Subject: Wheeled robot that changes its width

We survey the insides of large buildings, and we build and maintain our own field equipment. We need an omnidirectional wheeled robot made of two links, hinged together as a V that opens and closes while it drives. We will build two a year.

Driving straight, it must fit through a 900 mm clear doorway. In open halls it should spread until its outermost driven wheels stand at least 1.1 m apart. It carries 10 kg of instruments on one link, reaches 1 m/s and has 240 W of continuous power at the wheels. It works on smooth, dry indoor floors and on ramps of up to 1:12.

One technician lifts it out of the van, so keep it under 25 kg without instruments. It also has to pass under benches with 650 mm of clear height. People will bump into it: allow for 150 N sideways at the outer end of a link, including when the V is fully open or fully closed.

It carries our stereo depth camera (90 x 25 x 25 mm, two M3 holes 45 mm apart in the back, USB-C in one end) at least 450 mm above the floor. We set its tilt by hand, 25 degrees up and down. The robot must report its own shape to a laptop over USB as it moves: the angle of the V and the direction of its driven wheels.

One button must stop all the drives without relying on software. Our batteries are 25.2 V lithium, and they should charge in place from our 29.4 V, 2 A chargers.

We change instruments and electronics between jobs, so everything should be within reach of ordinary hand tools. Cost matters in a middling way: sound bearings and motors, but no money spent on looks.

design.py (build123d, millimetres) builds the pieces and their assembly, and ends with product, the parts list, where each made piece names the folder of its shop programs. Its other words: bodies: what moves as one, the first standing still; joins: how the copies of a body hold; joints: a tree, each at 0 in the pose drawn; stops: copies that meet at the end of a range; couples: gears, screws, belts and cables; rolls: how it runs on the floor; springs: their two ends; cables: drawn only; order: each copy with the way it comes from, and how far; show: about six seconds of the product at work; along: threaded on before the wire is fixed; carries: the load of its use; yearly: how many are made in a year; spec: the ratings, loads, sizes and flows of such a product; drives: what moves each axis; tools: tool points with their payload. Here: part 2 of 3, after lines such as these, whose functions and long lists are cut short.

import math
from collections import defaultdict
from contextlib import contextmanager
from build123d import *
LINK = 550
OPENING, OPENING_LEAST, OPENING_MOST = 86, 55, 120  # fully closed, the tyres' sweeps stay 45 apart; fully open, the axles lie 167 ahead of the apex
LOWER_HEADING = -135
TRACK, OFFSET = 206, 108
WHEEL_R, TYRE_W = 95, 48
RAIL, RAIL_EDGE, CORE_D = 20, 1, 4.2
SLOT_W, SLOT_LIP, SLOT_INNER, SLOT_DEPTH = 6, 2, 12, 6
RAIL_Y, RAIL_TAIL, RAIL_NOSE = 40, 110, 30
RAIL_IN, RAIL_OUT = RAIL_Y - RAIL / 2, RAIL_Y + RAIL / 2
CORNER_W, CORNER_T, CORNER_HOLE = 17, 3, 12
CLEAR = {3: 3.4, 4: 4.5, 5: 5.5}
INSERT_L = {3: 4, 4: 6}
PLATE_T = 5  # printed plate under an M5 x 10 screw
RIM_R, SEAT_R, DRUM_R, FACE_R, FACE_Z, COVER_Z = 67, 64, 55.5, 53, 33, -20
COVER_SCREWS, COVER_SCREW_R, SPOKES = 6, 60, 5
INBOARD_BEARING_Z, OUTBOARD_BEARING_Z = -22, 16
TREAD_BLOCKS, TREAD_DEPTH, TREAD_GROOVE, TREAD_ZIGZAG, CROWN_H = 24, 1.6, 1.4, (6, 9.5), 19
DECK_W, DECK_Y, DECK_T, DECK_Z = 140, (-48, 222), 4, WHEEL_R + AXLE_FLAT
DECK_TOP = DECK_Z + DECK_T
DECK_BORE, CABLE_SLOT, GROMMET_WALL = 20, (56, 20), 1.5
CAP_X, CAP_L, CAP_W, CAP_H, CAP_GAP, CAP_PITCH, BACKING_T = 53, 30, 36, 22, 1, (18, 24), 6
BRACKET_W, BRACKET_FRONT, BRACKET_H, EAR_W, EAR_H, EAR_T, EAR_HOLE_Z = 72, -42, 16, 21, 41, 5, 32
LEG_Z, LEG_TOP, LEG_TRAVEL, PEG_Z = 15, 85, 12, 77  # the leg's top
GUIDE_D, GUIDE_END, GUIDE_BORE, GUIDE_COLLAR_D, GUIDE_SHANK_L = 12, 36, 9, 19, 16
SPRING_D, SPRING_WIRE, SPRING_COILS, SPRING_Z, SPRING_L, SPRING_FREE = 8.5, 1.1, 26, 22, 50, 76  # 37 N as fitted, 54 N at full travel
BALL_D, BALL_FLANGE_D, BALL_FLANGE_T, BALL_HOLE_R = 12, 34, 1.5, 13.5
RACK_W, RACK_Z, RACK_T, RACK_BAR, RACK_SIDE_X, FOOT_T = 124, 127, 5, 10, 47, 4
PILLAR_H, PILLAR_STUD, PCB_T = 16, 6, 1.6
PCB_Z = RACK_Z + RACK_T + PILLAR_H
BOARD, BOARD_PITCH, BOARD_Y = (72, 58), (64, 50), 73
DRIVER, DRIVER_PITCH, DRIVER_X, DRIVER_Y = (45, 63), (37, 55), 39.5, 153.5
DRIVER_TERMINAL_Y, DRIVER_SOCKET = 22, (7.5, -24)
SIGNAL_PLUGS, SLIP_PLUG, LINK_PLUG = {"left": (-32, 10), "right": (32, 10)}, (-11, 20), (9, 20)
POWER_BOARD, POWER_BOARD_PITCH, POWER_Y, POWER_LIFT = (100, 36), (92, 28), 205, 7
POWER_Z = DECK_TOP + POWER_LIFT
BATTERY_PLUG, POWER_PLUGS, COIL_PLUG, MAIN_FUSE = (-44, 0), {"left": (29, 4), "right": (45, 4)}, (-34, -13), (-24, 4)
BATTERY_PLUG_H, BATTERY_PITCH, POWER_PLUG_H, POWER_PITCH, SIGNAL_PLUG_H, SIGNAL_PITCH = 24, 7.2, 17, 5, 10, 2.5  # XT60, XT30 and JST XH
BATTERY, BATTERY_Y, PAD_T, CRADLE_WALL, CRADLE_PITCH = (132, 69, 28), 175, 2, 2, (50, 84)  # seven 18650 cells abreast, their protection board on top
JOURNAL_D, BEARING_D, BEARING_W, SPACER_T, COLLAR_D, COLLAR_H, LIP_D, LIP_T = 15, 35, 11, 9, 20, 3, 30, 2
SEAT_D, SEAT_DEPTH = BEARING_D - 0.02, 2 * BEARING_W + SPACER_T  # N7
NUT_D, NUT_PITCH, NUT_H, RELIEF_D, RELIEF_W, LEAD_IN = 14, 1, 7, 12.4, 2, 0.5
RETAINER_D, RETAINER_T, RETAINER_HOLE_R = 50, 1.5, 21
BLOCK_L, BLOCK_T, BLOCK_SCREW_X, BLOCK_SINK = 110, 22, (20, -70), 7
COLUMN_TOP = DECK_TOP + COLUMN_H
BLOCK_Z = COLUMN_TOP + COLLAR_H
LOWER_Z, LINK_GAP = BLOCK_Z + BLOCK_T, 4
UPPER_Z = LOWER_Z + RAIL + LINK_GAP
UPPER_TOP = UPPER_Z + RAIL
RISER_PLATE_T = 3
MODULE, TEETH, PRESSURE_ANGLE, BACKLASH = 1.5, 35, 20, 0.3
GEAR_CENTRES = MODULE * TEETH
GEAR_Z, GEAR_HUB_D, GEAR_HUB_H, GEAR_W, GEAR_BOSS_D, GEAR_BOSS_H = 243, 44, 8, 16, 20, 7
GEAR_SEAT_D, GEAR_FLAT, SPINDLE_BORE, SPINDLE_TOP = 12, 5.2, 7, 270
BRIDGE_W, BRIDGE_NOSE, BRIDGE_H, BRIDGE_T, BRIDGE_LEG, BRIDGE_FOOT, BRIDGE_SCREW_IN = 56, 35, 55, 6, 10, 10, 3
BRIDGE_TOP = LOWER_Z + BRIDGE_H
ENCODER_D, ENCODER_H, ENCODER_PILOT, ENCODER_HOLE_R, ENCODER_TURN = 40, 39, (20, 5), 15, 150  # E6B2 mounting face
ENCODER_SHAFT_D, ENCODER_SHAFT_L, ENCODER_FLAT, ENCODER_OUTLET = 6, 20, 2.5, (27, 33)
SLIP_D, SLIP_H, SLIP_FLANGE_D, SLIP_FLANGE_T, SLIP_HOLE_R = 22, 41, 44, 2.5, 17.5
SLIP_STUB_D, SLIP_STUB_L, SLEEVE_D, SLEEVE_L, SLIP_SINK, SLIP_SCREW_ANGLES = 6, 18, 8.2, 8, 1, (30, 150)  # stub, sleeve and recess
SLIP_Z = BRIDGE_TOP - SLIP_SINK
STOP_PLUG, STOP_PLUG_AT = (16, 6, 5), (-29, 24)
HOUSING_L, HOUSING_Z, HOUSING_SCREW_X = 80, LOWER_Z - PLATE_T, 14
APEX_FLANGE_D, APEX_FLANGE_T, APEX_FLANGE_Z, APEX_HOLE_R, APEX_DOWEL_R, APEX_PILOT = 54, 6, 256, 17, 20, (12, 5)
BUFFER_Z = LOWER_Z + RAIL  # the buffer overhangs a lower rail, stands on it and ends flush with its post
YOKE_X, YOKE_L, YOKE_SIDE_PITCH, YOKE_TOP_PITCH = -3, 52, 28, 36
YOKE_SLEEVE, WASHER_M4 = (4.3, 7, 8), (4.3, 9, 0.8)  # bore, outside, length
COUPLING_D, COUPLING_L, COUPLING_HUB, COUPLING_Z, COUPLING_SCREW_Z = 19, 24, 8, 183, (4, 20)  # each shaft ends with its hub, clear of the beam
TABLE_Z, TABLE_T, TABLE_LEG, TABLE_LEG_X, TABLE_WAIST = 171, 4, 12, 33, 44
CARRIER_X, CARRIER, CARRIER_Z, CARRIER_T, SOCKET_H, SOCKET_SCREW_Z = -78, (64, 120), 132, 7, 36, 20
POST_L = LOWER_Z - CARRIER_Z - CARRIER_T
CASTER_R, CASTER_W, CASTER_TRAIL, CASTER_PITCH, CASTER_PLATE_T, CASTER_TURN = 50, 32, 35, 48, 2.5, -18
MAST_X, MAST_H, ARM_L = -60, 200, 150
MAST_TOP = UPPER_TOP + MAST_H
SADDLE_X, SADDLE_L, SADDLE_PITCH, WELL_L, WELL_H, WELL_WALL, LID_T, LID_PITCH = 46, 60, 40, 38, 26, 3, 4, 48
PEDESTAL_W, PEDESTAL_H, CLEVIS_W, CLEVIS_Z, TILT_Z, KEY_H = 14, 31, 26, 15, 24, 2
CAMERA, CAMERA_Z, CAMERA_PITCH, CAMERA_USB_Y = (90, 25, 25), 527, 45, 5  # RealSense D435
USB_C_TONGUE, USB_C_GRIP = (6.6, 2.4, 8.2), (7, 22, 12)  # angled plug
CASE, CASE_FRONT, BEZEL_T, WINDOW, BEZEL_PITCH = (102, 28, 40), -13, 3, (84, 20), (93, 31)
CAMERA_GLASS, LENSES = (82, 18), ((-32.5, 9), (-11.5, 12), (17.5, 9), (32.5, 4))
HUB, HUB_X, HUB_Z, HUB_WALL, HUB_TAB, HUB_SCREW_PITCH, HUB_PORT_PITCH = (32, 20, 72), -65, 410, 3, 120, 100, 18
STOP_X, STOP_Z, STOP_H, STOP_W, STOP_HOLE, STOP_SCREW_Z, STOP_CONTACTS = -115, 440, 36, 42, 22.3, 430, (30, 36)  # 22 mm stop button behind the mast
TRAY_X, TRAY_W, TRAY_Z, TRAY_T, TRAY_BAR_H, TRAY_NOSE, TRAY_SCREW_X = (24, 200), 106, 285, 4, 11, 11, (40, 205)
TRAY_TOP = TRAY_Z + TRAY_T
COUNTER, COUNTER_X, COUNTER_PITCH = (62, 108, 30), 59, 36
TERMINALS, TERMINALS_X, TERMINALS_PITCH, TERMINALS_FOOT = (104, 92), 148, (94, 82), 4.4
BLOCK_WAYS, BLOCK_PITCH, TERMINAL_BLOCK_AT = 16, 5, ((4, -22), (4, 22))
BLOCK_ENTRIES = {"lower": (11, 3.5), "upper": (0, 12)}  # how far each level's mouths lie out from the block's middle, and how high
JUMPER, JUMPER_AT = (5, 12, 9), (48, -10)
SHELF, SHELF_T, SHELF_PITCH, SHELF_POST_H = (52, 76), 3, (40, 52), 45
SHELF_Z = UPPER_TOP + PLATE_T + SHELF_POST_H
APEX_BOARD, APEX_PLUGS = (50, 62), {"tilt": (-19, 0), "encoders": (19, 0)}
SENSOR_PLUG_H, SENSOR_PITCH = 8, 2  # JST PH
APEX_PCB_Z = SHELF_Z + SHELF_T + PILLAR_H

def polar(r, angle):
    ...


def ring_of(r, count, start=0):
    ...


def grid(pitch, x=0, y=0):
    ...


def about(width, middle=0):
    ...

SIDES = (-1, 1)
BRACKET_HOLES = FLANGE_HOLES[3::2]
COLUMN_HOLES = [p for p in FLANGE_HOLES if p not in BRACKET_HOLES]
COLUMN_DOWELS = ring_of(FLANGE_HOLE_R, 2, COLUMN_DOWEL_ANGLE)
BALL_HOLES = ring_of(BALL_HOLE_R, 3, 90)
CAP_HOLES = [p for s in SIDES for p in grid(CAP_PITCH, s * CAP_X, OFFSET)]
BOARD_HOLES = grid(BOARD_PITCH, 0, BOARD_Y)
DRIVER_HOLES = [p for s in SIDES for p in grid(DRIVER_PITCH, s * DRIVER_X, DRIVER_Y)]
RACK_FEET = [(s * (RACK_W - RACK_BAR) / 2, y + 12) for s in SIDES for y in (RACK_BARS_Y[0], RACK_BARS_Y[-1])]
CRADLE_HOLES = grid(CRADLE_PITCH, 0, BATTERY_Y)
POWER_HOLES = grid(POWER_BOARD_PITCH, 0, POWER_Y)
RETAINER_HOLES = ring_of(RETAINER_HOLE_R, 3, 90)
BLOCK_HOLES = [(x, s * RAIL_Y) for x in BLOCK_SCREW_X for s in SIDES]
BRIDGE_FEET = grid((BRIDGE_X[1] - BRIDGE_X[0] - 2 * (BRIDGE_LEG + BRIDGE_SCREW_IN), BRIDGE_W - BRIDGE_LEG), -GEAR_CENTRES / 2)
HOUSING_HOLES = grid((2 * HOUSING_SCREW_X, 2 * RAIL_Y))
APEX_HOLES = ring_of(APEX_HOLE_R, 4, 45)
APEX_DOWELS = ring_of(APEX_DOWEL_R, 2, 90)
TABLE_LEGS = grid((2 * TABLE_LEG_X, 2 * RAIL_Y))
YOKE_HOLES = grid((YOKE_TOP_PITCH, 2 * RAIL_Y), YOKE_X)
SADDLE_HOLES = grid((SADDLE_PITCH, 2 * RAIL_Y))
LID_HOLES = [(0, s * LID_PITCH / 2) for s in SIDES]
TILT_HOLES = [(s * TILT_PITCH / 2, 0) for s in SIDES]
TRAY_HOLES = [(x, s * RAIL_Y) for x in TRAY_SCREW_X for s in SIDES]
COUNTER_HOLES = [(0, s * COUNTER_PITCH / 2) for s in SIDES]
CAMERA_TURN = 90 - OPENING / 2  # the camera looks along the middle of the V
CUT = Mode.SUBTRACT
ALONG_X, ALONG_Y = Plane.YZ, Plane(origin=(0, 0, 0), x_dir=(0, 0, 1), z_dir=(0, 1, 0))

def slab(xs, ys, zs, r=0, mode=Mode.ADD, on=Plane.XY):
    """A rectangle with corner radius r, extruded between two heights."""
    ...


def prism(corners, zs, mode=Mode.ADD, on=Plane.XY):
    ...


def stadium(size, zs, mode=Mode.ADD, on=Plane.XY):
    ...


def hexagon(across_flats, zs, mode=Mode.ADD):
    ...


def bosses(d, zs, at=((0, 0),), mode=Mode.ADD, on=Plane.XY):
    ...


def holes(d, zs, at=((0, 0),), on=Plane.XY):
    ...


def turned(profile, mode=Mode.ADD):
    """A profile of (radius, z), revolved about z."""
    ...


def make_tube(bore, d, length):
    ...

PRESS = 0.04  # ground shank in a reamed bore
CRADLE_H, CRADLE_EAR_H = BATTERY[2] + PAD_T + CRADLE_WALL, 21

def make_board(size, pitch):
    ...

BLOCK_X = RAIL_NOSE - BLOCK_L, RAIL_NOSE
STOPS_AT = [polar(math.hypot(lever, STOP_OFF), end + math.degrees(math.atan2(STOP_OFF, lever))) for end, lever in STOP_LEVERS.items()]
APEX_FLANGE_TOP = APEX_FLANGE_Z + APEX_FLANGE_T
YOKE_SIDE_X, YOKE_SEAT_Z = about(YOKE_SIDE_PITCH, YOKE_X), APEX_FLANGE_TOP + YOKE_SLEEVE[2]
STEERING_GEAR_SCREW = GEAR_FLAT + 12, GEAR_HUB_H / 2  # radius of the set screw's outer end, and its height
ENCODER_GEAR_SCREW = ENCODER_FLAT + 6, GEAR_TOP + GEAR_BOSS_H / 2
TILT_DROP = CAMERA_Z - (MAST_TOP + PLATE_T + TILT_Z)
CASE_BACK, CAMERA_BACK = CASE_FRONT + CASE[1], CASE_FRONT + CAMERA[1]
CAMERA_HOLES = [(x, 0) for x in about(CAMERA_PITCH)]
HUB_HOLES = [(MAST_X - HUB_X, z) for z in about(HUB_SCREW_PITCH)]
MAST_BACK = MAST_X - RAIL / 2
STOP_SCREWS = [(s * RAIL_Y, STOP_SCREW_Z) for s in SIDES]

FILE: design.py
def make_motor_seal():
    with BuildPart() as seal:
        turned([(8.8, 1), (9.5, 0), (14, 0), (14, 4), (12.5, 4), (12.5, 1.2), (10, 1.2), (9.5, 4), (8.3, 3)])
    return seal.part


def make_tyre():
    """Solid rubber: a centre rib between two zigzag grooves, and shoulder blocks with a sipe each."""
    half, shoulder, step = TYRE_W / 2, WHEEL_R - CROWN_H, 360 / TREAD_BLOCKS
    floor = lambda z: shoulder + CROWN_H * math.sqrt(1 - (z / half) ** 2) - TREAD_DEPTH
    grooves, sipes = [], []
    for s in SIDES:
        stagger = step / 4 * s
        for k in range(TREAD_BLOCKS):
            stations = []
            for j in range(3):
                z, angle = s * TREAD_ZIGZAG[1 - j % 2], stagger + step * (k + j / 2)
                corners = [(r, z + dz) for r, dz in ((floor(z), -TREAD_GROOVE / 2), (floor(z), TREAD_GROOVE / 2), (WHEEL_R + 2, TREAD_GROOVE / 2), (WHEEL_R + 2, -TREAD_GROOVE / 2))]
                stations.append(Wire.make_polygon([(*polar(r, angle), h) for r, h in corners]))
            grooves.append(Solid.make_loft(stations, ruled=True))
        with BuildPart() as cross:
            zs = [s * z for z in (TREAD_ZIGZAG[1] + TREAD_GROOVE, 14, 18, 21)]
            prism([(floor(z), z) for z in zs] + [(floor(zs[-1]) + 6, s * (half + 1)), (WHEEL_R + 2, s * half), (WHEEL_R + 2, zs[0])], about(TREAD_GROOVE), on=Plane.XZ)
            with BuildSketch(ALONG_X.rotated((0, 0, step / 2)).offset(floor(13) + 0.2)):
                Polygon(*[(u, s * z) for u, z in ((-5, 12), (-1.5, 10.5), (1.5, 13), (5, 11.5), (5, 12.5), (1.5, 14), (-1.5, 11.5), (-5, 13))], align=None)
            extrude(amount=5, dir=(*polar(1, step / 2), 0))
        sipes += [solid.rotate(Axis.Z, stagger + step * k) for solid in cross.solids() for k in range(TREAD_BLOCKS)]
    with BuildPart() as tyre:
        with BuildSketch(Plane.XZ):
            with BuildLine():
                Polyline((shoulder, half), (RIM_R, half - 1), (RIM_R, -COVER_Z), (SEAT_R, -COVER_Z), (SEAT_R, COVER_Z), (RIM_R, COVER_Z), (RIM_R, 1 - half), (shoulder, -half))
                Spline(*[(shoulder + CROWN_H * math.cos(a), half * math.sin(a)) for a in (math.pi * k / 8 for k in range(-4, 5))], tangents=((1, 0), (-1, 0)))
            make_face()
        revolve(axis=Axis.Z)
        add(grooves, mode=CUT, clean=False)
        add(sipes, mode=CUT, clean=False)
    return tyre.part


BEARINGS = {"6001": (12, 17.1, 22.9, 28, 8), "6202": (JOURNAL_D, 21.4, 28.6, BEARING_D, BEARING_W), "6003": (17, 22.8, 29.2, 35, 10)}


def make_inner_ring(kind):
    bore, shoulder, _, _, width = BEARINGS[kind]
    return make_tube(bore, shoulder, width)


def make_outer_ring(kind):
    """With its balls and seals."""
    _, inner, shoulder, outside, width = BEARINGS[kind]
    with BuildPart() as ring:
        bosses(outside, (0, width))
        holes(inner + 0.1, (0, width))
        holes(shoulder, (0, 0.3))
        holes(shoulder, (width - 0.3, width))
    return ring.part


# ---- Bought: casters and sensors
BALL_FLANGE_Z = LEG_Z - BALL_FLANGE_T


def make_ball_housing():
    with BuildPart() as housing:
        turned([(0, 3), (7, 3), (9.5, 6), (9.5, BALL_FLANGE_Z), (BALL_FLANGE_D / 2, BALL_FLANGE_Z), (BALL_FLANGE_D / 2, LEG_Z), (0, LEG_Z)])
        with Locations((0, 0, BALL_D / 2)):
            Sphere(BALL_D / 2 + 0.05, mode=CUT)
        holes(CLEAR[3], (BALL_FLANGE_Z, LEG_Z), BALL_HOLES)
    return housing.part


def make_ball():
    with BuildPart() as ball:
        Sphere(BALL_D / 2)
    return ball.part


RACE_Z = CARRIER_Z - 16, CARRIER_Z - 7


def make_caster_plate():
    under = CARRIER_Z - CASTER_PLATE_T
    with BuildPart() as plate:
        slab(about(CARRIER[0]), about(CARRIER[0]), (under, CARRIER_Z), 6)
        turned([(0, RACE_Z[0] - 2), (9, RACE_Z[0] - 2), (9, RACE_Z[0] - 0.05), (6, RACE_Z[0] - 0.05), (6, RACE_Z[1] + 0.05), (22, RACE_Z[1] + 0.05), (25, under), (0, under)])
        holes(CLEAR[5], (under, CARRIER_Z), grid((CASTER_PITCH, CASTER_PITCH)))
    return plate.part


def make_caster_fork():
    inner = CASTER_W / 2 + 3
    with BuildPart() as fork:
        turned([(6.05, RACE_Z[0]), (27, RACE_Z[0]), (27, RACE_Z[1] - 3), (24, RACE_Z[1]), (6.05, RACE_Z[1])])
        for s in SIDES:
            prism([(-16, RACE_Z[0] + 1), (-12, RACE_Z[0] - 22), (CASTER_TRAIL - 10, CASTER_R - 7), (CASTER_TRAIL, CASTER_R - 11), (CASTER_TRAIL + 10, CASTER_R - 5),
                   (CASTER_TRAIL + 2, RACE_Z[0] - 22), (16, RACE_Z[0] + 1)], (s * inner, s * (inner + 2.5)), on=ALONG_X)
            prism([(CASTER_TRAIL + u, CASTER_R + v) for u, v in ring_of(7.5, 6)], (s * inner, s * (inner + 7)), on=ALONG_X)
        bosses(8, about(2 * inner), [(CASTER_TRAIL, CASTER_R)], on=ALONG_X)
    return fork.part


def make_caster_wheel():
    hub, rim = CASTER_W / 2 + 2.9, CASTER_W / 2 - 1
    with BuildPart() as wheel:
        half = [(4.05, hub), (10, hub), (12, 8), (31, 8), (33, rim), (CASTER_R - 13, rim)]
        turned(half + [(r, -z) for r, z in half[::-1]])
    return wheel.part


def make_caster_tyre():
    with BuildPart() as tyre:
        bosses(2 * CASTER_R, about(CASTER_W))
        fillet(tyre.edges().filter_by(GeomType.CIRCLE), 11)
        holes(2 * (CASTER_R - 13), about(CASTER_W))
    return tyre.part


def make_encoder_body():
    """z = 0 is the mounting face; the cable leaves toward +x."""
    with BuildPart() as body:
        bosses(ENCODER_D, (0, ENCODER_H))
        fillet(body.edges().group_by(Axis.Z)[-1], 1.2)
        turned([(ENCODER_D / 2 - 0.3, ENCODER_H - 7), (ENCODER_D, ENCODER_H - 7), (ENCODER_D, ENCODER_H - 6.5), (ENCODER_D / 2 - 0.3, ENCODER_H - 6.5)], CUT)
        bosses(ENCODER_PILOT[0], (-ENCODER_PILOT[1], 0))
        bosses(7, (0, ENCODER_OUTLET[0]), [(0, ENCODER_OUTLET[1])], on=ALONG_X)
        holes(ENCODER_SHAFT_D + 0.1, (-ENCODER_PILOT[1], 10))
        holes(3, (0, 7), ring_of(ENCODER_HOLE_R, 3))
    return body.part


def make_encoder_shaft():
    with BuildPart() as shaft:
        bosses(ENCODER_SHAFT_D, (-ENCODER_SHAFT_L, 10))
        slab((ENCODER_FLAT, ENCODER_SHAFT_D), about(ENCODER_SHAFT_D), (-ENCODER_SHAFT_L, -ENCODER_PILOT[1] - 0.5), mode=CUT)
    return shaft.part


def make_slip_ring_body():
    with BuildPart() as body:
        bosses(SLIP_D, (0, SLIP_H))
        chamfer(body.edges().group_by(Axis.Z)[-1], 0.6)
        bosses(SLIP_FLANGE_D, (0, SLIP_FLANGE_T))
        holes(SLIP_STUB_D + 0.1, (0, 30))
        holes(4, (0, SLIP_FLANGE_T), ring_of(SLIP_HOLE_R, 3, SLIP_SCREW_ANGLES[0]))
    return body.part


def make_slip_ring_rotor():
    with BuildPart() as rotor:
        bosses(SLIP_STUB_D, (-SLIP_STUB_L, 30))
        chamfer(rotor.edges().group_by(Axis.Z)[0], 0.6)
    return rotor.part


def make_coupling():
    with BuildPart() as coupling:
        bosses(COUPLING_D, (0, COUPLING_L))
        holes(ENCODER_SHAFT_D, (0, COUPLING_L))
        holes(ENCODER_SHAFT_D + 0.6, (COUPLING_HUB, COUPLING_L - COUPLING_HUB))
        for z in (8.5, 11.5, 14.5):
            turned([(COUPLING_D / 2 - 3, z), (COUPLING_D, z), (COUPLING_D, z + 0.8), (COUPLING_D / 2 - 3, z + 0.8)], CUT)
        holes(3, (0, COUPLING_D), [(0, z) for z in COUPLING_SCREW_Z], ALONG_X)
    return coupling.part


def make_camera_body():
    with BuildPart() as body:
        stadium(CAMERA[::2], (-CAMERA_BACK, -CASE_FRONT), on=Plane.XZ)
        stadium(CAMERA_GLASS, (-CASE_FRONT - 2, -CASE_FRONT), CUT, Plane.XZ)
        holes(3, (-CAMERA_BACK, 4 - CAMERA_BACK), CAMERA_HOLES, Plane.XZ)
        slab((CAMERA[0] / 2 - USB_C_TONGUE[0], CAMERA[0]), about(USB_C_TONGUE[1] - PRESS, CAMERA_USB_Y), about(USB_C_TONGUE[2]), mode=CUT)
    return body.part


def make_camera_plug():
    """Angled USB-C; x = 0 is the camera's end, and the lead leaves toward +y."""
    with BuildPart() as plug:
        slab((0, USB_C_GRIP[0]), about(USB_C_GRIP[2]), (4 - USB_C_GRIP[1], 4), 2, on=Plane.XZ)
        slab((-USB_C_TONGUE[0], 0), about(USB_C_TONGUE[1]), about(USB_C_TONGUE[2]))
    return plug.part


def make_camera_front():
    with BuildPart() as front:
        stadium(CAMERA_GLASS, (0, 1))
        for x, d in LENSES:
            holes(d, (0, 1), [(x, 0)])
    return front.part


def make_camera_lenses():
    with BuildPart() as lenses:
        stadium(CAMERA_GLASS, (-1, 0))
        for x, d in LENSES:
            bosses(d, (0, 0.9), [(x, 0)])
            holes(d / 3, (0.4, 0.9), [(x, 0)])
    return lenses.part


# ---- Bought: electrics
def make_case(size, r=1, tapped=()):
    with BuildPart() as case:
        slab(about(size[0]), about(size[1]), (0, size[2]), r)
        if tapped:
            holes(3, (0, 6), tapped)
    return case.part


def make_driver_board():
    """With its two bulk capacitors."""
    with BuildPart() as board:
        add(make_board(DRIVER, DRIVER_PITCH))
        bosses(10, (PCB_T, PCB_T + 16), [(x, -12) for x in about(20)])
    return board.part


def make_driver_heat_sink():
    with BuildPart() as sink:
        slab(about(38), (-4, 14), (0, 14))
        with Locations((0, 5, 9)), GridLocations(6, 0, 6, 1):
            Box(4, 18, 12, mode=CUT)
    return sink.part


def make_driver_terminals():
    with BuildPart() as block:
        slab(about(5 * POWER_PITCH + 1), about(9), (0, 12))
        holes(3, (10, 12), [(POWER_PITCH * k, 0) for k in range(-2, 3)])
    return block.part


def make_signal_plug(ways):
    """JST XH housing and the soldered header that it unplugs from, as one piece"""
    with BuildPart() as plug:
        slab(about(SIGNAL_PITCH * (ways + 1)), about(5.8), (0, 7))
        slab(about(SIGNAL_PITCH * ways + 0.8), about(4.2), (0, SIGNAL_PLUG_H))
    return plug.part


def make_sensor_plug(ways):
    """JST PH housing and its soldered header, as one piece: the 3.3 V and 5 V leads of the apex board do not fit each other's headers"""
    with BuildPart() as plug:
        slab(about(SENSOR_PITCH * (ways + 1)), about(4.5), (0, 6))
        slab(about(SENSOR_PITCH * ways + 0.8), about(3.5), (0, SENSOR_PLUG_H))
    return plug.part


def make_driver_sockets():
    """Hall and command plugs, side by side."""
    plug = make_signal_plug(5)
    with BuildPart() as sockets:
        with GridLocations(2 * DRIVER_SOCKET[0], 0, 2, 1):
            add(plug)
    return sockets.part


def make_xt_plug(width, pitch, height):
    """XT plug, keyed by its round end, and the soldered socket that it unplugs from, as one piece"""
    with BuildPart() as plug:
        slab(about(width), (-(pitch + width) / 2, pitch / 2), (0, height))
        bosses(width, (0, height), [(0, pitch / 2)])
    return plug.part


def make_grommet():
    """Lines the deck's cable slot"""
    grown = lambda by: [side + 2 * by for side in CABLE_SLOT]
    with BuildPart() as grommet:
        stadium(CABLE_SLOT, (0, DECK_T))
        for zs in ((-GROMMET_WALL, 0), (DECK_T, DECK_T + GROMMET_WALL)):
            stadium(grown(GROMMET_WALL), zs)
        stadium(grown(-GROMMET_WALL), (-GROMMET_WALL, DECK_T + GROMMET_WALL), CUT)
    return grommet.part


def make_stop_contacts():
    with BuildPart() as contacts:
        slab(about(STOP_CONTACTS[0]), about(STOP_CONTACTS[0]), (-STOP_CONTACTS[1], -FOOT_T), 2)
        holes(22, (-FOOT_T - 6, -FOOT_T))
    return contacts.part


def make_stop_head():
    with BuildPart() as head:
        turned([(0, -FOOT_T - 6), (11, -FOOT_T - 6), (11, 0), (14.5, 0), (14.5, 7), (10, 7), (10, 13), (16, 13), (16, 19), (12, 22), (0, 23)])
    return head.part


USB_TONGUE, USB_GRIP, USB_TAIL = (12, 4.5, 10), (14, 8, 24), 10


def make_usb_hub():
    with BuildPart() as hub:
        slab(about(HUB[0]), about(HUB[2]), (0, HUB[1]), 1)
        for k in (-1, 0, 1):
            slab((HUB[0] / 2 - USB_TONGUE[2], HUB[0]), about(USB_TONGUE[0], k * HUB_PORT_PITCH), about(USB_TONGUE[1] - PRESS, HUB[1] / 2), mode=CUT)
    return hub.part


def make_usb_plug():
    """USB A; z = 0 is the port's face."""
    with BuildPart() as plug:
        slab(about(USB_GRIP[0]), about(USB_GRIP[1]), (0, USB_GRIP[2]), 2)
        slab(about(USB_TONGUE[0]), about(USB_TONGUE[1]), (-USB_TONGUE[2], 0))
        turned([(0, USB_GRIP[2]), (3.6, USB_GRIP[2]), (2.6, USB_GRIP[2] + USB_TAIL), (0, USB_GRIP[2] + USB_TAIL)])
    return plug.part


CHARGE_PLUG_L = 16


def make_charge_plug():
    with BuildPart() as plug:
        slab(about(10), about(7), (0, CHARGE_PLUG_L), 0.5)
        slab(about(4), (3.5, 5), (4, CHARGE_PLUG_L))
        holes(2.6, (CHARGE_PLUG_L - 7, CHARGE_PLUG_L), [(x, 0) for x in about(4)])
    return plug.part


def make_counter():
    with BuildPart() as counter:
        add(make_case(COUNTER, 2, COUNTER_HOLES))
        slab((0, COUNTER[0] / 2 + 4), about(76), (17, 25))  # 50-way socket
        bosses(5, (0, COUNTER[0] / 2 + 1.5), [(y, 21) for y in about(90)], on=ALONG_X)  # screws of the socket's panel
        bosses(5, (COUNTER[2], COUNTER[2] + 1), [(COUNTER[0] / 2 - 14, y) for y in about(90)])  # screws of the lid
    return counter.part


def make_terminal_board():
    top = TERMINALS_FOOT + PCB_T
    with BuildPart() as board:
        slab(about(TERMINALS[0]), about(TERMINALS[1]), (TERMINALS_FOOT, top))
        bosses(7, (0, TERMINALS_FOOT), grid(TERMINALS_PITCH))
        holes(CLEAR[3], (0, top), grid(TERMINALS_PITCH))
        slab(about(7, 7 - TERMINALS[0] / 2), about(72), (top, top + 6))  # 50-way header
    return board.part


def make_terminal_block():
    """Two levels of screw terminals; the wires enter from -y."""
    ways = [BLOCK_PITCH * (k - (BLOCK_WAYS - 1) / 2) for k in range(BLOCK_WAYS)]
    with BuildPart() as block:
        prism([(-11, 0), (11, 0), (11, 14), (9, 18), (2, 18), (0, 14), (0, 10), (-9, 10), (-11, 7)], about(BLOCK_PITCH * BLOCK_WAYS + 1), on=ALONG_X)
        holes(3.2, (8, 10), [(x, -5) for x in ways])
        holes(3.2, (16, 18), [(x, 5.5) for x in ways])
        for out, z in BLOCK_ENTRIES.values():
            holes(2.8, (out - 2, out), [(x, z) for x in ways], Plane.XZ)
    return block.part


# ---- Bought: fasteners
HEADS = {"ISO4762": {3: (5.5, 3, 2.5), 4: (7, 4, 3), 5: (8.5, 5, 4)}, "ISO7380": {3: (5.7, 1.65, 2), 4: (7.6, 2.2, 2.5), 5: (9.5, 2.75, 3)}}
NUTS = {4: (7, 3.2), 5: (8, 4.7), NUT_D: (21, NUT_H)}


def shank(m, length):
    return [(0, -length), (0.38 * m, -length), (m / 2, 0.12 * m - length), (m / 2, 0)]


def make_cap_screw(m, length):
    d, h, key = HEADS["ISO4762"][m]
    with BuildPart() as screw:
        turned(shank(m, length) + [(d / 2, 0), (d / 2, 0.9 * h), (d / 2 - 0.1 * h, h), (0, h)])
        hexagon(key, (0.45 * h, h), CUT)
    return screw.part


def make_button_screw(m, length):
    d, h, key = HEADS["ISO7380"][m]
    with BuildPart() as screw:
        turned(shank(m, length) + [(d / 2, 0), (d / 2, 0.15 * h), (0.42 * d, 0.55 * h), (0.32 * d, 0.82 * h), (0.2 * d, h), (0, h)])
        hexagon(key, (0.4 * h, h), CUT)
    return screw.part


def make_set_screw(m, length):
    with BuildPart() as screw:
        turned(shank(m, length) + [(0, 0)])
        hexagon(m / 2, (-2, 0), CUT)
    return screw.part


def make_nut(m):
    flats, h = NUTS[m]
    with BuildPart() as nut:
        hexagon(flats, (0, h))
        turned([(m / 2, 0), (flats / 2, 0), (0.6 * flats, flats / 17), (0.6 * flats, h - flats / 17), (flats / 2, h), (m / 2, h)], Mode.INTERSECT)
    return nut.part


def make_lock_nut():
    with BuildPart() as nut:
        add(make_nut(5))
        turned([(2.5, NUTS[5][1]), (3.75, NUTS[5][1]), (3.75, 5.6), (3.2, 6.2), (2.5, 6.2)])
    return nut.part


def make_insert(m):
    with BuildPart() as insert:
        bosses(m + 1, (-INSERT_L[m], 0))
        holes(m, (-INSERT_L[m], 0))
    return insert.part


def make_dowel(d, length):
    with BuildPart() as dowel:
        bosses(d, (0, length))
        chamfer(dowel.edges().filter_by(GeomType.CIRCLE), d / 10)
    return dowel.part


SLOT_NUT_Z = -5.2, -1.2


def make_slot_nut():
    """z = 0 is the profile's face; x runs along the slot. The sprung ball on the slot's floor keeps the nut where it is put."""
    low, high = SLOT_NUT_Z
    half = [(2.85, high), (2.85, -SLOT_LIP), (4.15, -SLOT_LIP), (4.15, low + 1), (3.2, low)]
    with BuildPart() as nut:
        prism(half + [(-y, z) for y, z in half[::-1]], (-5, 8), on=ALONG_X)
        with Locations((5.5, 0, 1.5 - SLOT_DEPTH)):
            Sphere(1.5)
        holes(5, SLOT_NUT_Z)
    return nut.part


def make_corner_bracket():
    """Its legs lie on z = 0 and on x = 0."""
    with BuildPart() as bracket:
        prism([(0, 0), (RAIL, 0), (RAIL, CORNER_T), (CORNER_T, RAIL), (0, RAIL)], about(CORNER_W), on=Plane.XZ)
        slab((CORNER_T, RAIL), about(CORNER_W - 4), (CORNER_T, RAIL), mode=CUT)
        holes(CLEAR[5], (0, CORNER_T), [(CORNER_HOLE, 0)])
        holes(CLEAR[5], (0, CORNER_T), [(0, CORNER_HOLE)], ALONG_X)
    return bracket.part


def make_pillar(height):
    """Hexagon pillar, M3 stud below and M3 thread above."""
    with BuildPart() as pillar:
        hexagon(5.5, (0, height))
        bosses(3, (-PILLAR_STUD, 0))
        holes(3, (height - 8, height))
    return pillar.part


# ---- Where every copy stands, and the order in which the robot goes together
UP, DOWN, AHEAD, BEHIND, PLUS_Y, MINUS_Y = (0, 0, 1), (0, 0, -1), (1, 0, 0), (-1, 0, 0), (0, 1, 0), (0, -1, 0)
places, bodies, joins, cables, open_groups = defaultdict(list), defaultdict(list), [], [], [[]]


def facing(origin, z, x=None):
    return Plane(origin=origin, z_dir=z, x_dir=x or (PLUS_Y if z[0] else AHEAD)).location


def at_height(points, z):
    return [(x, y, z) for x, y in points]


def listed(vector):
    return [round(v, 4) for v in vector]


class Frame:
    """A place on one body, in which copies and their ways in are given."""

    def __init__(self, body, location):
        self.body, self.location = body, location

    def moved(self, location=Pos(), body=None):
        return Frame(body or self.body, self.location * location)

    def point(self, *xyz):
        return listed((self.location * Pos(*xyz)).position)

    def way(self, way):
        return listed(Vector(self.point(*way)) - Vector(self.point(0, 0, 0)))

    def place(self, piece, at=Pos()):
        places[piece].append(self.location * at)
        name = f"{piece}-{len(places[piece])}"
        bodies[self.body].append(name)
        return name

    def step(self, copies, way=UP, travel=60):
        open_groups[-1].append({"put": copies, "from": self.way(way), "travel": travel} if open_groups[-1] else {"put": copies})
        return copies

    def put(self, piece, at=Pos(), way=UP, travel=60):
        return self.step([self.place(piece, at)], way, travel)[0]

    def put_all(self, piece, locations, way=UP, travel=60):
        return self.step([self.place(piece, at) for at in locations], way, travel)

    def screws(self, piece, points, way=UP, travel=30):
        return self.put_all(piece, [facing(p, way) for p in points], way, travel)

    def inserts(self, host, points, way=UP, m=3, travel=10):
        joins.extend([insert, host, "press"] for insert in self.screws(f"Insert M{m}", points, way, travel))  # knurled and melted in

    def slot_nuts(self, seats, along, travel):
        """Seats are (point on the profile's face, its normal); the nuts slide in from the profile's end."""
        self.put_all("Slot nut", [facing(p, normal, along) for p, normal in seats], along, travel)

    @contextmanager
    def group(self, name, way=UP, travel=80):
        open_groups.append([])
        yield
        steps = open_groups.pop()
        first = not any("put" in s for s in open_groups[-1])
        open_groups[-1].append({"group": name, "steps": steps})
        open_groups[-1].append({"put": ["@" + name]} if first else {"put": ["@" + name], "from": self.way(way), "travel": travel})


lower = Frame("lower link", Rot(Z=LOWER_HEADING))
upper = Frame("upper link", Rot(Z=LOWER_HEADING + OPENING))
links = {"left": lower, "right": upper}
heads = {side: link.moved(Pos(X=LINK)) for side, link in links.items()}
modules = {side: Frame(f"{side} module", Pos(*head.point(0, 0, 0))) for side, head in heads.items()}
legs = {side: module.moved(body=f"{side} leg") for side, module in modules.items()}
swivel = Frame("caster fork", Pos(*lower.point(CARRIER_X, 0, 0)) * Rot(Z=CASTER_TURN))
camera = upper.moved(Pos(SADDLE_X, 0, 0) * Rot(Z=CAMERA_TURN))
eye = camera.moved(Pos(Z=CAMERA_Z), "camera")
holder = upper.moved(facing((HUB_X, -RAIL_OUT, HUB_Z), MINUS_Y))
WHEEL_NAMES = {("left", -1): "left outer wheel", ("left", 1): "left inner wheel", ("right", -1): "right inner wheel", ("right", 1): "right outer wheel"}
HAND = {"left": -1, "right": 1}  # the sign of y on a link's outer side
tyres, drive_pairs, gear_pairs, stop_parts, leg_parts = {}, {}, {}, [], {}  # stop parts: the closed and the open buffer, then the rail
CLEVIS_PAIR = ["Camera case-1", "Pedestal-1"]


def lying(x, y, z):
    """A profile that starts at x and runs along the link, its underside at z."""
    return facing((x, y, z + RAIL / 2), AHEAD)


def pivot_bearings(piece, fixed, turning, z):
    housing = fixed.put(piece, Pos(Z=z))
    for level in (z + BEARING_W + SPACER_T, z):
        outer, _ = fixed.step([fixed.place("Bearing outer ring", Pos(Z=level)), turning.place("Bearing inner ring", Pos(Z=level))], DOWN, 30)
        joins.append([outer, housing, "press"])
        if level > z:
            fixed.step([fixed.place("Outer spacer", Pos(Z=z + BEARING_W)), turning.place("Inner spacer", Pos(Z=z + BEARING_W))], DOWN, 30)
    fixed.put("Bearing retainer", Pos(Z=z - RETAINER_T), DOWN, 20)
    fixed.screws("Button screw M3x8", at_height(RETAINER_HOLES, z - RETAINER_T), DOWN)
    return housing


def steering_block(side):
    """The block is set flush with the ends of its rails."""
    with heads[side].group(f"{side} bearing block"):
        pivot_bearings("Bearing block", heads[side], heads[side].moved(body=modules[side].body), BLOCK_Z)


def seats(points, z, normal):
    return [(p, normal) for p in at_height(points, z)]


def side_seats(xs, z):
    return [((x, s * RAIL_OUT, z + RAIL / 2), (0, s, 0)) for x in xs for s in SIDES]


def both_rails(x):
    return [(x, s * RAIL_Y) for s in SIDES]


POST_FACES = dict(zip(SIDES, about(RAIL, CARRIER_X)))  # a corner bracket stands on each
MAST_FRONT = MAST_X + RAIL / 2
RISER_PLATES_X = BLOCK_X[0] + RAIL / 2, BLOCK_X[1] - RAIL / 2


def lower_link():
    head = heads["left"]
    steering_block("left")
    lower.put_all("Rail", [lying(-RAIL_TAIL, s * RAIL_Y, LOWER_Z) for s in SIDES])
    head.slot_nuts(seats(BLOCK_HOLES, LOWER_Z, DOWN), AHEAD, BLOCK_L + 10)
    head.screws("Cap screw M5x20", at_height(BLOCK_HOLES, BLOCK_Z + BLOCK_SINK), DOWN, 40)
    brackets = [p for s, x in POST_FACES.items() for p in both_rails(x + s * CORNER_HOLE)]
    lower.slot_nuts(seats(HOUSING_HOLES + TABLE_LEGS + brackets, LOWER_Z, DOWN), BEHIND, RAIL_TAIL + 50)
    with lower.group("apex bearings", DOWN):
        housing = pivot_bearings("Apex housing", lower, lower.moved(body=upper.body), HOUSING_Z)
        pins = lower.put_all("Stop pin", [Pos(*at, HOUSING_Z) for at in STOPS_AT])
    lower.screws("Button screw M5x10", at_height(HOUSING_HOLES, HOUSING_Z), DOWN)
    buffers = lower.put_all("Stop buffer", [Pos(*at, BUFFER_Z) for at in STOPS_AT])
    for pin, buffer in zip(pins, buffers):
        joins.extend([[pin, housing, "press"], [buffer, pin, "press"]])
    stop_parts.extend(buffers)


def upper_link():
    head, yoke_top = heads["right"], UPPER_TOP + PLATE_T
    steering_block("right")
    head.put_all("Riser rail", [lying(BLOCK_X[0], s * RAIL_Y, LOWER_Z) for s in SIDES])
    head.slot_nuts(seats(BLOCK_HOLES, LOWER_Z, DOWN) + side_seats(RISER_PLATES_X, LOWER_Z), AHEAD, BLOCK_L + 10)
    head.screws("Cap screw M5x20", at_height(BLOCK_HOLES, BLOCK_Z + BLOCK_SINK), DOWN, 40)
    stop_parts.append(upper.put_all("Rail", [lying(-RAIL_TAIL, s * RAIL_Y, UPPER_Z) for s in SIDES])[1])
    head.slot_nuts(side_seats(RISER_PLATES_X, UPPER_Z), AHEAD, BLOCK_L + 10)
    for s in SIDES:
        head.put_all("Riser plate", [facing((x, s * RAIL_OUT, UPPER_Z - LINK_GAP / 2), (0, s, 0)) for x in RISER_PLATES_X], (0, s, 0), 20)
        head.screws("Button screw M5x8", [(x, s * (RAIL_OUT + RISER_PLATE_T), z + RAIL / 2) for x in RISER_PLATES_X for z in (LOWER_Z, UPPER_Z)], (0, s, 0))
    upper.slot_nuts(seats(TRAY_HOLES + YOKE_HOLES + both_rails(MAST_FRONT + CORNER_HOLE), UPPER_TOP, UP) + side_seats(YOKE_SIDE_X, UPPER_Z), BEHIND, RAIL_TAIL + TRAY_SCREW_X[1] + 20)
    with upper.group("yoke and shaft", travel=100):
        shaft = upper.put("Apex shaft")
        joins.extend([dowel, shaft, "press"] for dowel in upper.screws("Dowel", at_height(APEX_DOWELS, APEX_FLANGE_Z)))
        yoke = upper.put("Yoke")
        upper.inserts(yoke, at_height(grid(SHELF_PITCH, YOKE_X), yoke_top))
        upper.screws("Yoke sleeve", at_height(APEX_HOLES, APEX_FLANGE_TOP))
        upper.screws("Washer M4", at_height(APEX_HOLES, YOKE_SEAT_Z))
        upper.screws("Cap screw M4x14", at_height(APEX_HOLES, YOKE_SEAT_Z + WASHER_M4[2]))
    upper.screws("Button screw M5x10", at_height(YOKE_HOLES, yoke_top))
    for s in SIDES:
        upper.screws("Button screw M5x10", [(x, s * (RAIL_OUT + PLATE_T), UPPER_Z + RAIL / 2) for x in YOKE_SIDE_X], (0, s, 0))
    mast()
    electronics()


def mast():
    arm_z = MAST_TOP - RAIL
    for side, y in (("near", -RAIL_Y), ("far", RAIL_Y)):
        levels = UPPER_TOP + CORNER_HOLE, arm_z - CORNER_HOLE
        with upper.group(f"{side} upright"):
            upper.put("Mast upright", Pos(MAST_X, y, UPPER_TOP))
            hub_seats = [((MAST_X, -RAIL_OUT, HUB_Z + z), MINUS_Y) for _, z in HUB_HOLES] if y < 0 else []
            upper.slot_nuts([((MAST_FRONT, y, z), AHEAD) for z in levels] + [((MAST_BACK, y, STOP_SCREW_Z), BEHIND)] + hub_seats, UP, MAST_H + 10)
            upper.put("Corner bracket", Pos(MAST_FRONT, y, UPPER_TOP), AHEAD)
            upper.screws("Button screw M5x8", [(MAST_FRONT + CORNER_T, y, levels[0])], AHEAD)
        upper.screws("Button screw M5x8", [(MAST_FRONT + CORNER_HOLE, y, UPPER_TOP + CORNER_T)])
        with upper.group(f"{side} arm", AHEAD):
            upper.put("Mast arm", lying(MAST_FRONT, y, arm_z))
            upper.slot_nuts([((MAST_FRONT + CORNER_HOLE, y, arm_z), DOWN)] + seats([(x, y) for x in about(SADDLE_PITCH, SADDLE_X)], MAST_TOP, UP), AHEAD, ARM_L + 10)
            upper.put("Corner bracket", facing((MAST_FRONT, y, arm_z), DOWN), DOWN)
            upper.screws("Button screw M5x8", [(MAST_FRONT + CORNER_HOLE, y, arm_z - CORNER_T)], DOWN)
        upper.screws("Button screw M5x8", [(MAST_FRONT + CORNER_T, y, levels[1])], AHEAD)
    with upper.group("stop button", BEHIND):
        upper.put("Stop bracket")
        panel = Pos(STOP_X, 0, STOP_Z)
        button = upper.put("Stop head", panel)
        joins.append([upper.put("Stop contacts", panel, DOWN), button, "press"])  # the switch's own bayonet clamps the panel
    upper.screws("Button screw M5x10", [(MAST_BACK - PLATE_T, y, z) for y, z in STOP_SCREWS], BEHIND)

def electronics():
    with upper.group("tray"):
        tray = upper.put("Tray")
        upper.inserts(tray, at_height(grid(TERMINALS_PITCH, TERMINALS_X), TRAY_TOP))
    upper.screws("Button screw M5x16", at_height(TRAY_HOLES, UPPER_TOP + TRAY_BAR_H), travel=40)
    upper.put("Counter", Pos(COUNTER_X, 0, TRAY_TOP))
    upper.screws("Button screw M3x8", [(COUNTER_X + x, y, TRAY_Z) for x, y in COUNTER_HOLES], DOWN)
    board_top = TRAY_TOP + TERMINALS_FOOT + PCB_T
    with upper.group("terminal unit"):
        board = upper.put("Terminal board", Pos(TERMINALS_X, 0, TRAY_TOP))
        blocks = upper.put_all("Terminal block", [Pos(TERMINALS_X + x, y, board_top) * Rot(Z=180 * (y > 0)) for x, y in TERMINAL_BLOCK_AT])  # their mouths face outward
        jumper = upper.put("Terminal jumper", Pos(TERMINALS_X + JUMPER_AT[0], JUMPER_AT[1], board_top))
        joins.extend([part, board, "solder"] for part in (*blocks, jumper))
    upper.screws("Button screw M3x10", at_height(grid(TERMINALS_PITCH, TERMINALS_X), board_top))

    stack = grid(SHELF_PITCH, YOKE_X)
    upper.screws("Shelf post", at_height(stack, UPPER_TOP + PLATE_T))
    upper.put("Shelf", Pos(YOKE_X, 0, SHELF_Z), travel=20)
    upper.screws("Apex pillar", at_height(stack, SHELF_Z + SHELF_T))
    with upper.group("apex controller", travel=30):
        board = upper.put("Apex board", Pos(YOKE_X, 0, APEX_PCB_Z))
        on_board = upper.moved(Pos(YOKE_X, 0, APEX_PCB_Z + PCB_T))
        plugs = [on_board.put(piece, Pos(*APEX_PLUGS[lead]) * Rot(Z=90)) for lead, piece in (("tilt", "Sensor plug"), ("encoders", "Signal plug"))]
        joins.extend([plug, board, "solder"] for plug in plugs)
    upper.screws("Button screw M3x6", at_height(stack, APEX_PCB_Z + PCB_T))

    with holder.group("hub in its holder"):
        holder.put("Hub holder")
        hub = holder.put("USB hub", way=DOWN)
    holder.screws("Button screw M5x10", at_height(HUB_HOLES, PLATE_T))
    for k, piece in ((1, "White USB plug"), (0, "Black USB plug"), (-1, "White USB plug")):
        joins.append([holder.put(piece, facing((HUB[0] / 2, k * HUB_PORT_PITCH, HUB[1] / 2), AHEAD), AHEAD, 20), hub, "press"])  # held by the port's springs

    saddle, lid_z = upper.moved(Pos(SADDLE_X, 0, MAST_TOP)), -WELL_H - LID_T
    with saddle.group("saddle and pedestal"):
        saddle.inserts(saddle.put("Saddle"), at_height(LID_HOLES, -WELL_H), DOWN)
        with camera.group("pedestal"):
            camera.inserts(camera.put("Pedestal", Pos(Z=MAST_TOP + PLATE_T)), [(0, 0, MAST_TOP + PLATE_T - KEY_H)], DOWN, 4)
        saddle.screws("Cap screw M4x10", [(0, 0, 0)], DOWN, 50)
        with saddle.group("tilt sensor on its lid", DOWN):
            saddle.put("Sensor lid", Pos(Z=lid_z))
            saddle.put("Tilt sensor", Pos(Z=-WELL_H))
            saddle.screws("Button screw M3x8", at_height(TILT_HOLES, lid_z), DOWN)
        saddle.screws("Button screw M3x8", at_height(LID_HOLES, lid_z), DOWN)
    saddle.screws("Button screw M5x10", at_height(SADDLE_HOLES, PLATE_T))

    front = CASE_FRONT - BEZEL_T
    with eye.group("camera in its case"):
        corners = grid(BEZEL_PITCH)
        eye.inserts(eye.put("Camera case"), [(x, CASE_FRONT, z) for x, z in corners], MINUS_Y)
        glass = facing((0, CASE_FRONT + 1, 0), MINUS_Y)
        body, *_ = eye.step([eye.place("Camera body"), eye.place("Camera lenses", glass), eye.place("Camera front", glass)], MINUS_Y)
        eye.screws("Button screw M3x6", [(x, CASE_BACK, z) for x, z in CAMERA_HOLES], PLUS_Y)
        eye.put("Camera bezel", facing((0, CASE_FRONT, 0), MINUS_Y), MINUS_Y)
        eye.screws("Button screw M3x8", [(x, front, z) for x, z in corners if x * z < 0], MINUS_Y)
        eye.screws("Black screw M3x8", [(x, front, z) for x, z in corners if x * z > 0], MINUS_Y)
        joins.append([eye.put("Camera plug", Pos(CAMERA[0] / 2, CAMERA_USB_Y, 0), AHEAD, 20), body, "press"])  # held by the socket's springs
    camera.screws("Black screw M4x30", [(-CLEVIS_W / 2, 0, CAMERA_Z - TILT_DROP)], BEHIND, 40)
    camera.screws("Black nut M4", [(CLEVIS_W / 2, 0, CAMERA_Z - TILT_DROP)], AHEAD)


def apex_underside():
    upper.put("Pivot nut", Pos(Z=HOUSING_Z - NUT_H), DOWN)
    shaft = lower.moved(body=upper.body)
    shaft.put("Coupling", Pos(Z=COUPLING_Z), DOWN)
    shaft.screws("Set screw M3x6", [(ENCODER_SHAFT_D / 2 + 6, 0, COUPLING_Z + COUPLING_SCREW_Z[1])], AHEAD)
    with lower.group("apex encoder", DOWN):
        lower.put("Encoder table")
        lower.step([lower.place("Encoder body", facing((0, 0, TABLE_Z), DOWN, PLUS_Y)), shaft.place("Encoder shaft", facing((0, 0, TABLE_Z), DOWN))], DOWN)
        lower.screws("Button screw M3x10", at_height(ring_of(ENCODER_HOLE_R, 3, 90), TABLE_Z + TABLE_T))
    lower.screws("Cap screw M5x60", at_height(TABLE_LEGS, TABLE_Z), DOWN, 70)
    shaft.screws("Set screw M3x6", [(ENCODER_FLAT + 6, 0, COUPLING_Z + COUPLING_SCREW_Z[0])], AHEAD)

    plate_top, under = CARRIER_Z + CARRIER_T, CARRIER_Z - CASTER_PLATE_T
    for side, y in (("far", -RAIL_Y), ("near", RAIL_Y)):
        with lower.group(f"{side} post", DOWN):
            lower.put("Carrier post", Pos(CARRIER_X, y, plate_top))
            nuts = [((x, y, LOWER_Z - CORNER_HOLE), (s, 0, 0)) for s, x in POST_FACES.items()]
            lower.slot_nuts(nuts + [((POST_FACES[1], y, plate_top + SOCKET_SCREW_Z), AHEAD)], DOWN, POST_L + 10)
            for s, x in POST_FACES.items():
                lower.put("Corner bracket", facing((x, y, LOWER_Z), DOWN, (s, 0, 0)), (s, 0, 0))
                lower.screws("Button screw M5x8", [(x + s * CORNER_T, y, LOWER_Z - CORNER_HOLE)], (s, 0, 0))
        lower.screws("Button screw M5x8", [(x + s * CORNER_HOLE, y, LOWER_Z - CORNER_T) for s, x in POST_FACES.items()], DOWN)
    with lower.group("caster on its carrier", DOWN):
        lower.put("Caster carrier", Pos(CARRIER_X, 0, CARRIER_Z))
        wheel = swivel.moved(facing((0, CASTER_TRAIL, CASTER_R), AHEAD), "caster wheel")
        lower.step([lower.place("Caster plate", Pos(X=CARRIER_X)), swivel.place("Caster fork"), wheel.place("Caster wheel"), wheel.place("Caster tyre")], DOWN)
        bolts = grid((CASTER_PITCH, CASTER_PITCH), CARRIER_X)
        lower.screws("Cap screw M5x20", at_height(bolts, plate_top), travel=60)
        for x, y in bolts:
            nut = lower.place("Lock nut M5", facing((x, y, under), DOWN))
            open_groups[-1].append({"put": [nut], "path": [lower.way((0, 0, -11)), lower.way((3 * (x - CARRIER_X), 3 * y, 0))]})
    lower.screws("Button screw M5x10", at_height(both_rails(CARRIER_X + RAIL / 2 + PLATE_T), plate_top + SOCKET_SCREW_Z), AHEAD, 15)


def hub_motor(side, s):
    fixed = modules[side].moved(facing((s * TRACK / 2, OFFSET, WHEEL_R), (s, 0, 0), UP))
    name = WHEEL_NAMES[side, s]
    wheel = fixed.moved(body=name)
    inboard, outboard = Pos(Z=INBOARD_BEARING_Z), Pos(Z=OUTBOARD_BEARING_Z)
    stator, magnets, tyres[name] = fixed.place("Motor stator"), wheel.place("Motor magnets"), wheel.place("Tyre")
    drive_pairs[name] = [stator, magnets]
    parts = [fixed.place("Motor axle"), stator, fixed.place("Motor winding"), fixed.place("Motor Hall board"),
             fixed.place("Motor inboard inner ring", inboard), fixed.place("Motor outboard inner ring", outboard),
             wheel.place("Motor inboard outer ring", inboard), wheel.place("Motor outboard outer ring", outboard),
             wheel.place("Motor seal", Pos(Z=INBOARD_BEARING_Z - 5)), magnets, wheel.place("Motor shell"), wheel.place("Motor cover"), tyres[name],
             *[wheel.place("Motor screw", facing(p, DOWN)) for p in at_height(ring_of(COVER_SCREW_R, COVER_SCREWS), COVER_Z - 4)]]
    modules[side].step(parts, (s, 0, 0), 80)


def drive_module(side):
    m, head = modules[side], heads[side].moved(body=modules[side].body)
    m.put("Deck", Pos(Z=DECK_Z))
    m.put("Grommet", Pos(0, OFFSET, DECK_Z), travel=10)
    for s in SIDES:
        hub_motor(side, s)
    m.put_all("Axle cap", [Pos(s * CAP_X, OFFSET, DECK_Z - CAP_GAP) for s in SIDES], DOWN)
    m.put_all("Backing plate", [Pos(s * CAP_X, OFFSET, DECK_TOP) for s in SIDES])
    m.screws("Cap screw M5x40", at_height(CAP_HOLES, DECK_Z - CAP_GAP - CAP_H), DOWN, 50)  # from below, so a wheel changes with the rack in place
    m.screws("Lock nut M5", at_height(CAP_HOLES, DECK_TOP + BACKING_T))
    with m.group(f"{side} column"):
        column = m.put("Column", Pos(Z=DECK_TOP))
        spindle, guide = head.put("Spindle", Pos(Z=COLUMN_TOP)), m.put("Leg guide", way=DOWN)
        dowels = m.put_all("Dowel", [Pos(x, y, DECK_Z + LEAD_IN) for x, y in COLUMN_DOWELS], DOWN, 20)
        joins.extend([part, column, "press"] for part in (spindle, guide, *dowels))
    m.screws("Cap screw M4x14", at_height(COLUMN_HOLES, DECK_Z), DOWN)
    spring = m.put("Leg spring", Pos(Z=SPRING_Z), DOWN)
    with m.group(f"{side} leg", DOWN):
        leg = legs[side].put("Black leg" if side == "left" else "Red leg")
        legs[side].inserts(leg, at_height(BALL_HOLES, LEG_Z), DOWN)
        m.step([legs[side].place("Ball housing"), m.moved(body=f"{side} ball").place("Caster ball", Pos(Z=BALL_D / 2))], DOWN)
        legs[side].screws("Button screw M3x8", at_height(BALL_HOLES, BALL_FLANGE_Z), DOWN)
    peg, = m.screws("Cap screw M4x10", [(0, GUIDE_D / 2, PEG_Z)], PLUS_Y)
    leg_parts[side] = {"leg": leg, "spring": spring, "stops": {0: peg, LEG_TRAVEL: guide}}
    m.put("Front bracket", Pos(Z=DECK_TOP), MINUS_Y)
    m.screws("Cap screw M4x14", at_height(BRACKET_HOLES, DECK_TOP + BRACKET_H))
    with m.group(f"{side} battery", DOWN):
        m.put("Battery cradle", Pos(0, BATTERY_Y, DECK_Z - CRADLE_H))
        m.put("Battery", Pos(0, BATTERY_Y, DECK_Z - PAD_T - BATTERY[2]))
        m.put("Battery pad", Pos(0, BATTERY_Y, DECK_Z - PAD_T))
    m.screws("Cap screw M4x25", at_height(CRADLE_HOLES, DECK_Z - CRADLE_EAR_H), DOWN, 40)
    with m.group(f"{side} rack"):
        m.inserts(m.put("Rack"), at_height(BOARD_HOLES + DRIVER_HOLES, RACK_Z + RACK_T))
    m.screws("Button screw M4x8", at_height(RACK_FEET, DECK_TOP + FOOT_T))
    m.screws("Nylon spacer", at_height(POWER_HOLES, DECK_TOP))
    with m.group(f"{side} power board"):
        board, on_board = m.put("Power board", Pos(0, POWER_Y, POWER_Z)), m.moved(Pos(0, POWER_Y, POWER_Z + PCB_T))
        plugs = [on_board.put("Battery plug", Pos(*BATTERY_PLUG)), on_board.put("Link plug", Pos(*COIL_PLUG)), *on_board.put_all("Power plug", [Pos(*p) for p in POWER_PLUGS.values()])]
        joins.extend([plug, board, "solder"] for plug in plugs)
    m.screws("Button screw M3x12", at_height(POWER_HOLES, POWER_Z + PCB_T))
    m.screws("Nylon pillar", at_height(BOARD_HOLES + DRIVER_HOLES, RACK_Z + RACK_T))
    top = PCB_Z + PCB_T
    with m.group(f"{side} controller"):
        board, on_board = m.put("Module board", Pos(0, BOARD_Y, PCB_Z)), m.moved(Pos(0, BOARD_Y, top))
        plugs = [on_board.put("Slip ring plug", Pos(*SLIP_PLUG)), on_board.put("Link plug", Pos(*LINK_PLUG)), *on_board.put_all("Signal plug", [Pos(*p) * Rot(Z=90) for p in SIGNAL_PLUGS.values()])]
        joins.extend([plug, board, "solder"] for plug in plugs)
    for s in SIDES:
        d = m.moved(Pos(s * DRIVER_X, DRIVER_Y, top))
        d.step([d.place("Driver board", Pos(Z=-PCB_T)), d.place("Driver heat sink"), d.place("Driver terminals", Pos(Y=DRIVER_TERMINAL_Y)), d.place("Driver sockets", Pos(Y=DRIVER_SOCKET[1]))])
    m.screws("Button screw M3x8", at_height(BOARD_HOLES + DRIVER_HOLES, top))


def steering_head(side):
    head = heads[side]
    spindle = head.moved(body=modules[side].body)
    spindle.put("Pivot nut", Pos(Z=BLOCK_Z + SEAT_DEPTH))
    sleeve = spindle.put("Slip ring sleeve", Pos(Z=SPINDLE_TOP - SLEEVE_L))
    with head.group(f"{side} steering gear"):
        driver = spindle.put("Steering gear", Pos(Z=GEAR_Z))
        spindle.inserts(driver, [(STEERING_GEAR_SCREW[0], 0, GEAR_Z + STEERING_GEAR_SCREW[1])], AHEAD, travel=20)
    spindle.screws("Set screw M3x12", [(STEERING_GEAR_SCREW[0], 0, GEAR_Z + STEERING_GEAR_SCREW[1])], AHEAD)
    hand = HAND[side]
    slip_screws = [polar(SLIP_HOLE_R, hand * a) for a in SLIP_SCREW_ANGLES]
    with head.group(f"{side} sensor bridge"):
        head.inserts(head.put("Sensor bridge", Pos(Z=LOWER_Z)), at_height(slip_screws, SLIP_Z))
        sensor = head.moved(Pos(X=-GEAR_CENTRES))
        shaft = sensor.moved(Rot(Z=360 * (TEETH // 2) / TEETH), f"{side} encoder gear")
        head.step([sensor.place("Encoder body", Pos(Z=BRIDGE_TOP) * Rot(Z=ENCODER_TURN)), shaft.place("Encoder shaft", Pos(Z=BRIDGE_TOP))])
        sensor.screws("Button screw M3x10", at_height(ring_of(ENCODER_HOLE_R, 3, ENCODER_TURN), BRIDGE_TOP - BRIDGE_T), DOWN)
        screw = ENCODER_GEAR_SCREW[0], 0, GEAR_Z + ENCODER_GEAR_SCREW[1]
        with head.group(f"{side} encoder gear", DOWN):
            follower = shaft.put("Encoder gear", Pos(Z=GEAR_Z))
            shaft.inserts(follower, [screw], AHEAD)
        shaft.screws("Set screw M3x6", [screw], AHEAD)
    gear_pairs[side] = [follower, driver]
    head.screws("Button screw M3x10", at_height(BRIDGE_FEET, LOWER_Z + FOOT_T), travel=70)
    _, rotor = head.step([head.place("Slip ring body", Pos(Z=SLIP_Z) * Rot(Z=0 if hand > 0 else 60)), spindle.place("Slip ring rotor", Pos(Z=SLIP_Z))])
    joins.extend([[sleeve, rotor, "press"], [sleeve, f"Spindle-{len(places['Spindle'])}", "press"]])
    head.screws("Button screw M3x8", at_height(slip_screws, SLIP_Z + SLIP_FLANGE_T))
    head.put("Stop plug", Pos(STOP_PLUG_AT[0], -hand * STOP_PLUG_AT[1], BRIDGE_TOP))


lower_link()
with upper.group("upper link"):
    upper_link()
apex_underside()
for side, module in modules.items():
    with module.group(f"{side} drive module", DOWN, 120):
        drive_module(side)
    steering_head(side)


# ---- Cables
# Motor supply: in each module a 7S lithium pack, 25.2 V, 35 A, with its protection and thermistor, feeds the power board by XT60 on 2.5 mm2 leads.
#   Battery > 30 A blade fuse > 30 A changeover relay > two drivers, 15 A each at peak torque, by XT30 on 1.5 mm2 leads.
# Auxiliary rail: 25.2 V behind a 3 A fuse on the power board; a three-core link takes it to the module board and brings the relay's coil line back.
# Stop circuit: one latching button on the mast, with a normally closed contact for each module, in series with that module's relay coil (40 mA):
#   module board > column > slip ring > yellow pair > plug on the bridge > black pair in the rail's slot > button, and back.
#   A press, a broken wire or a pulled plug drops the relay without firmware. It parts the drivers from the pack and lays 1 ohm across their supply,
#   which the turning motors feed through the drivers' diodes: that brakes the robot, but does not hold it on a slope.
# Charging rail: 29.4 V, 2 A, from the white plug through the slip ring and down the column to the module board, whose diode feeds the auxiliary rail.
#   The slip ring's crimped leads are threaded through spindle and column before their housing is clipped on.
# Module logic: 9 V, 0.5 A, from a regulator on the auxiliary rail. The controller reads the coil line, for the pack's charge and the stop.
#   Halting when commands cease, and staying halted when the button is released, is the work of its firmware
# Each hub motor: one driver, a three-core phase cable and a five-core Hall cable through the axle, and a five-core signal cable from the board.
# Apex logic: 5 V, 1.5 A, from a charging-rated USB 3 port through the hub: camera 0.7 A, counter 0.3 A, apex board with the encoders 0.35 A.
# Three encoders: a five-core cable each to the terminal board, which takes their 5 V from the apex board and leads to the counter by a ribbon.
#   Their index lines reach the apex board's 3.3 V controller through dividers.
# Tilt sensor: 3.3 V, 10 mA, by a five-core cable to the only JST PH header on the apex board, whose radio reaches both modules.
RED, BLACK, YELLOW, GREY, WHITE = "#e0403c plastic", "black plastic", "#d8d040 plastic", "#59626e plastic", "white plastic"
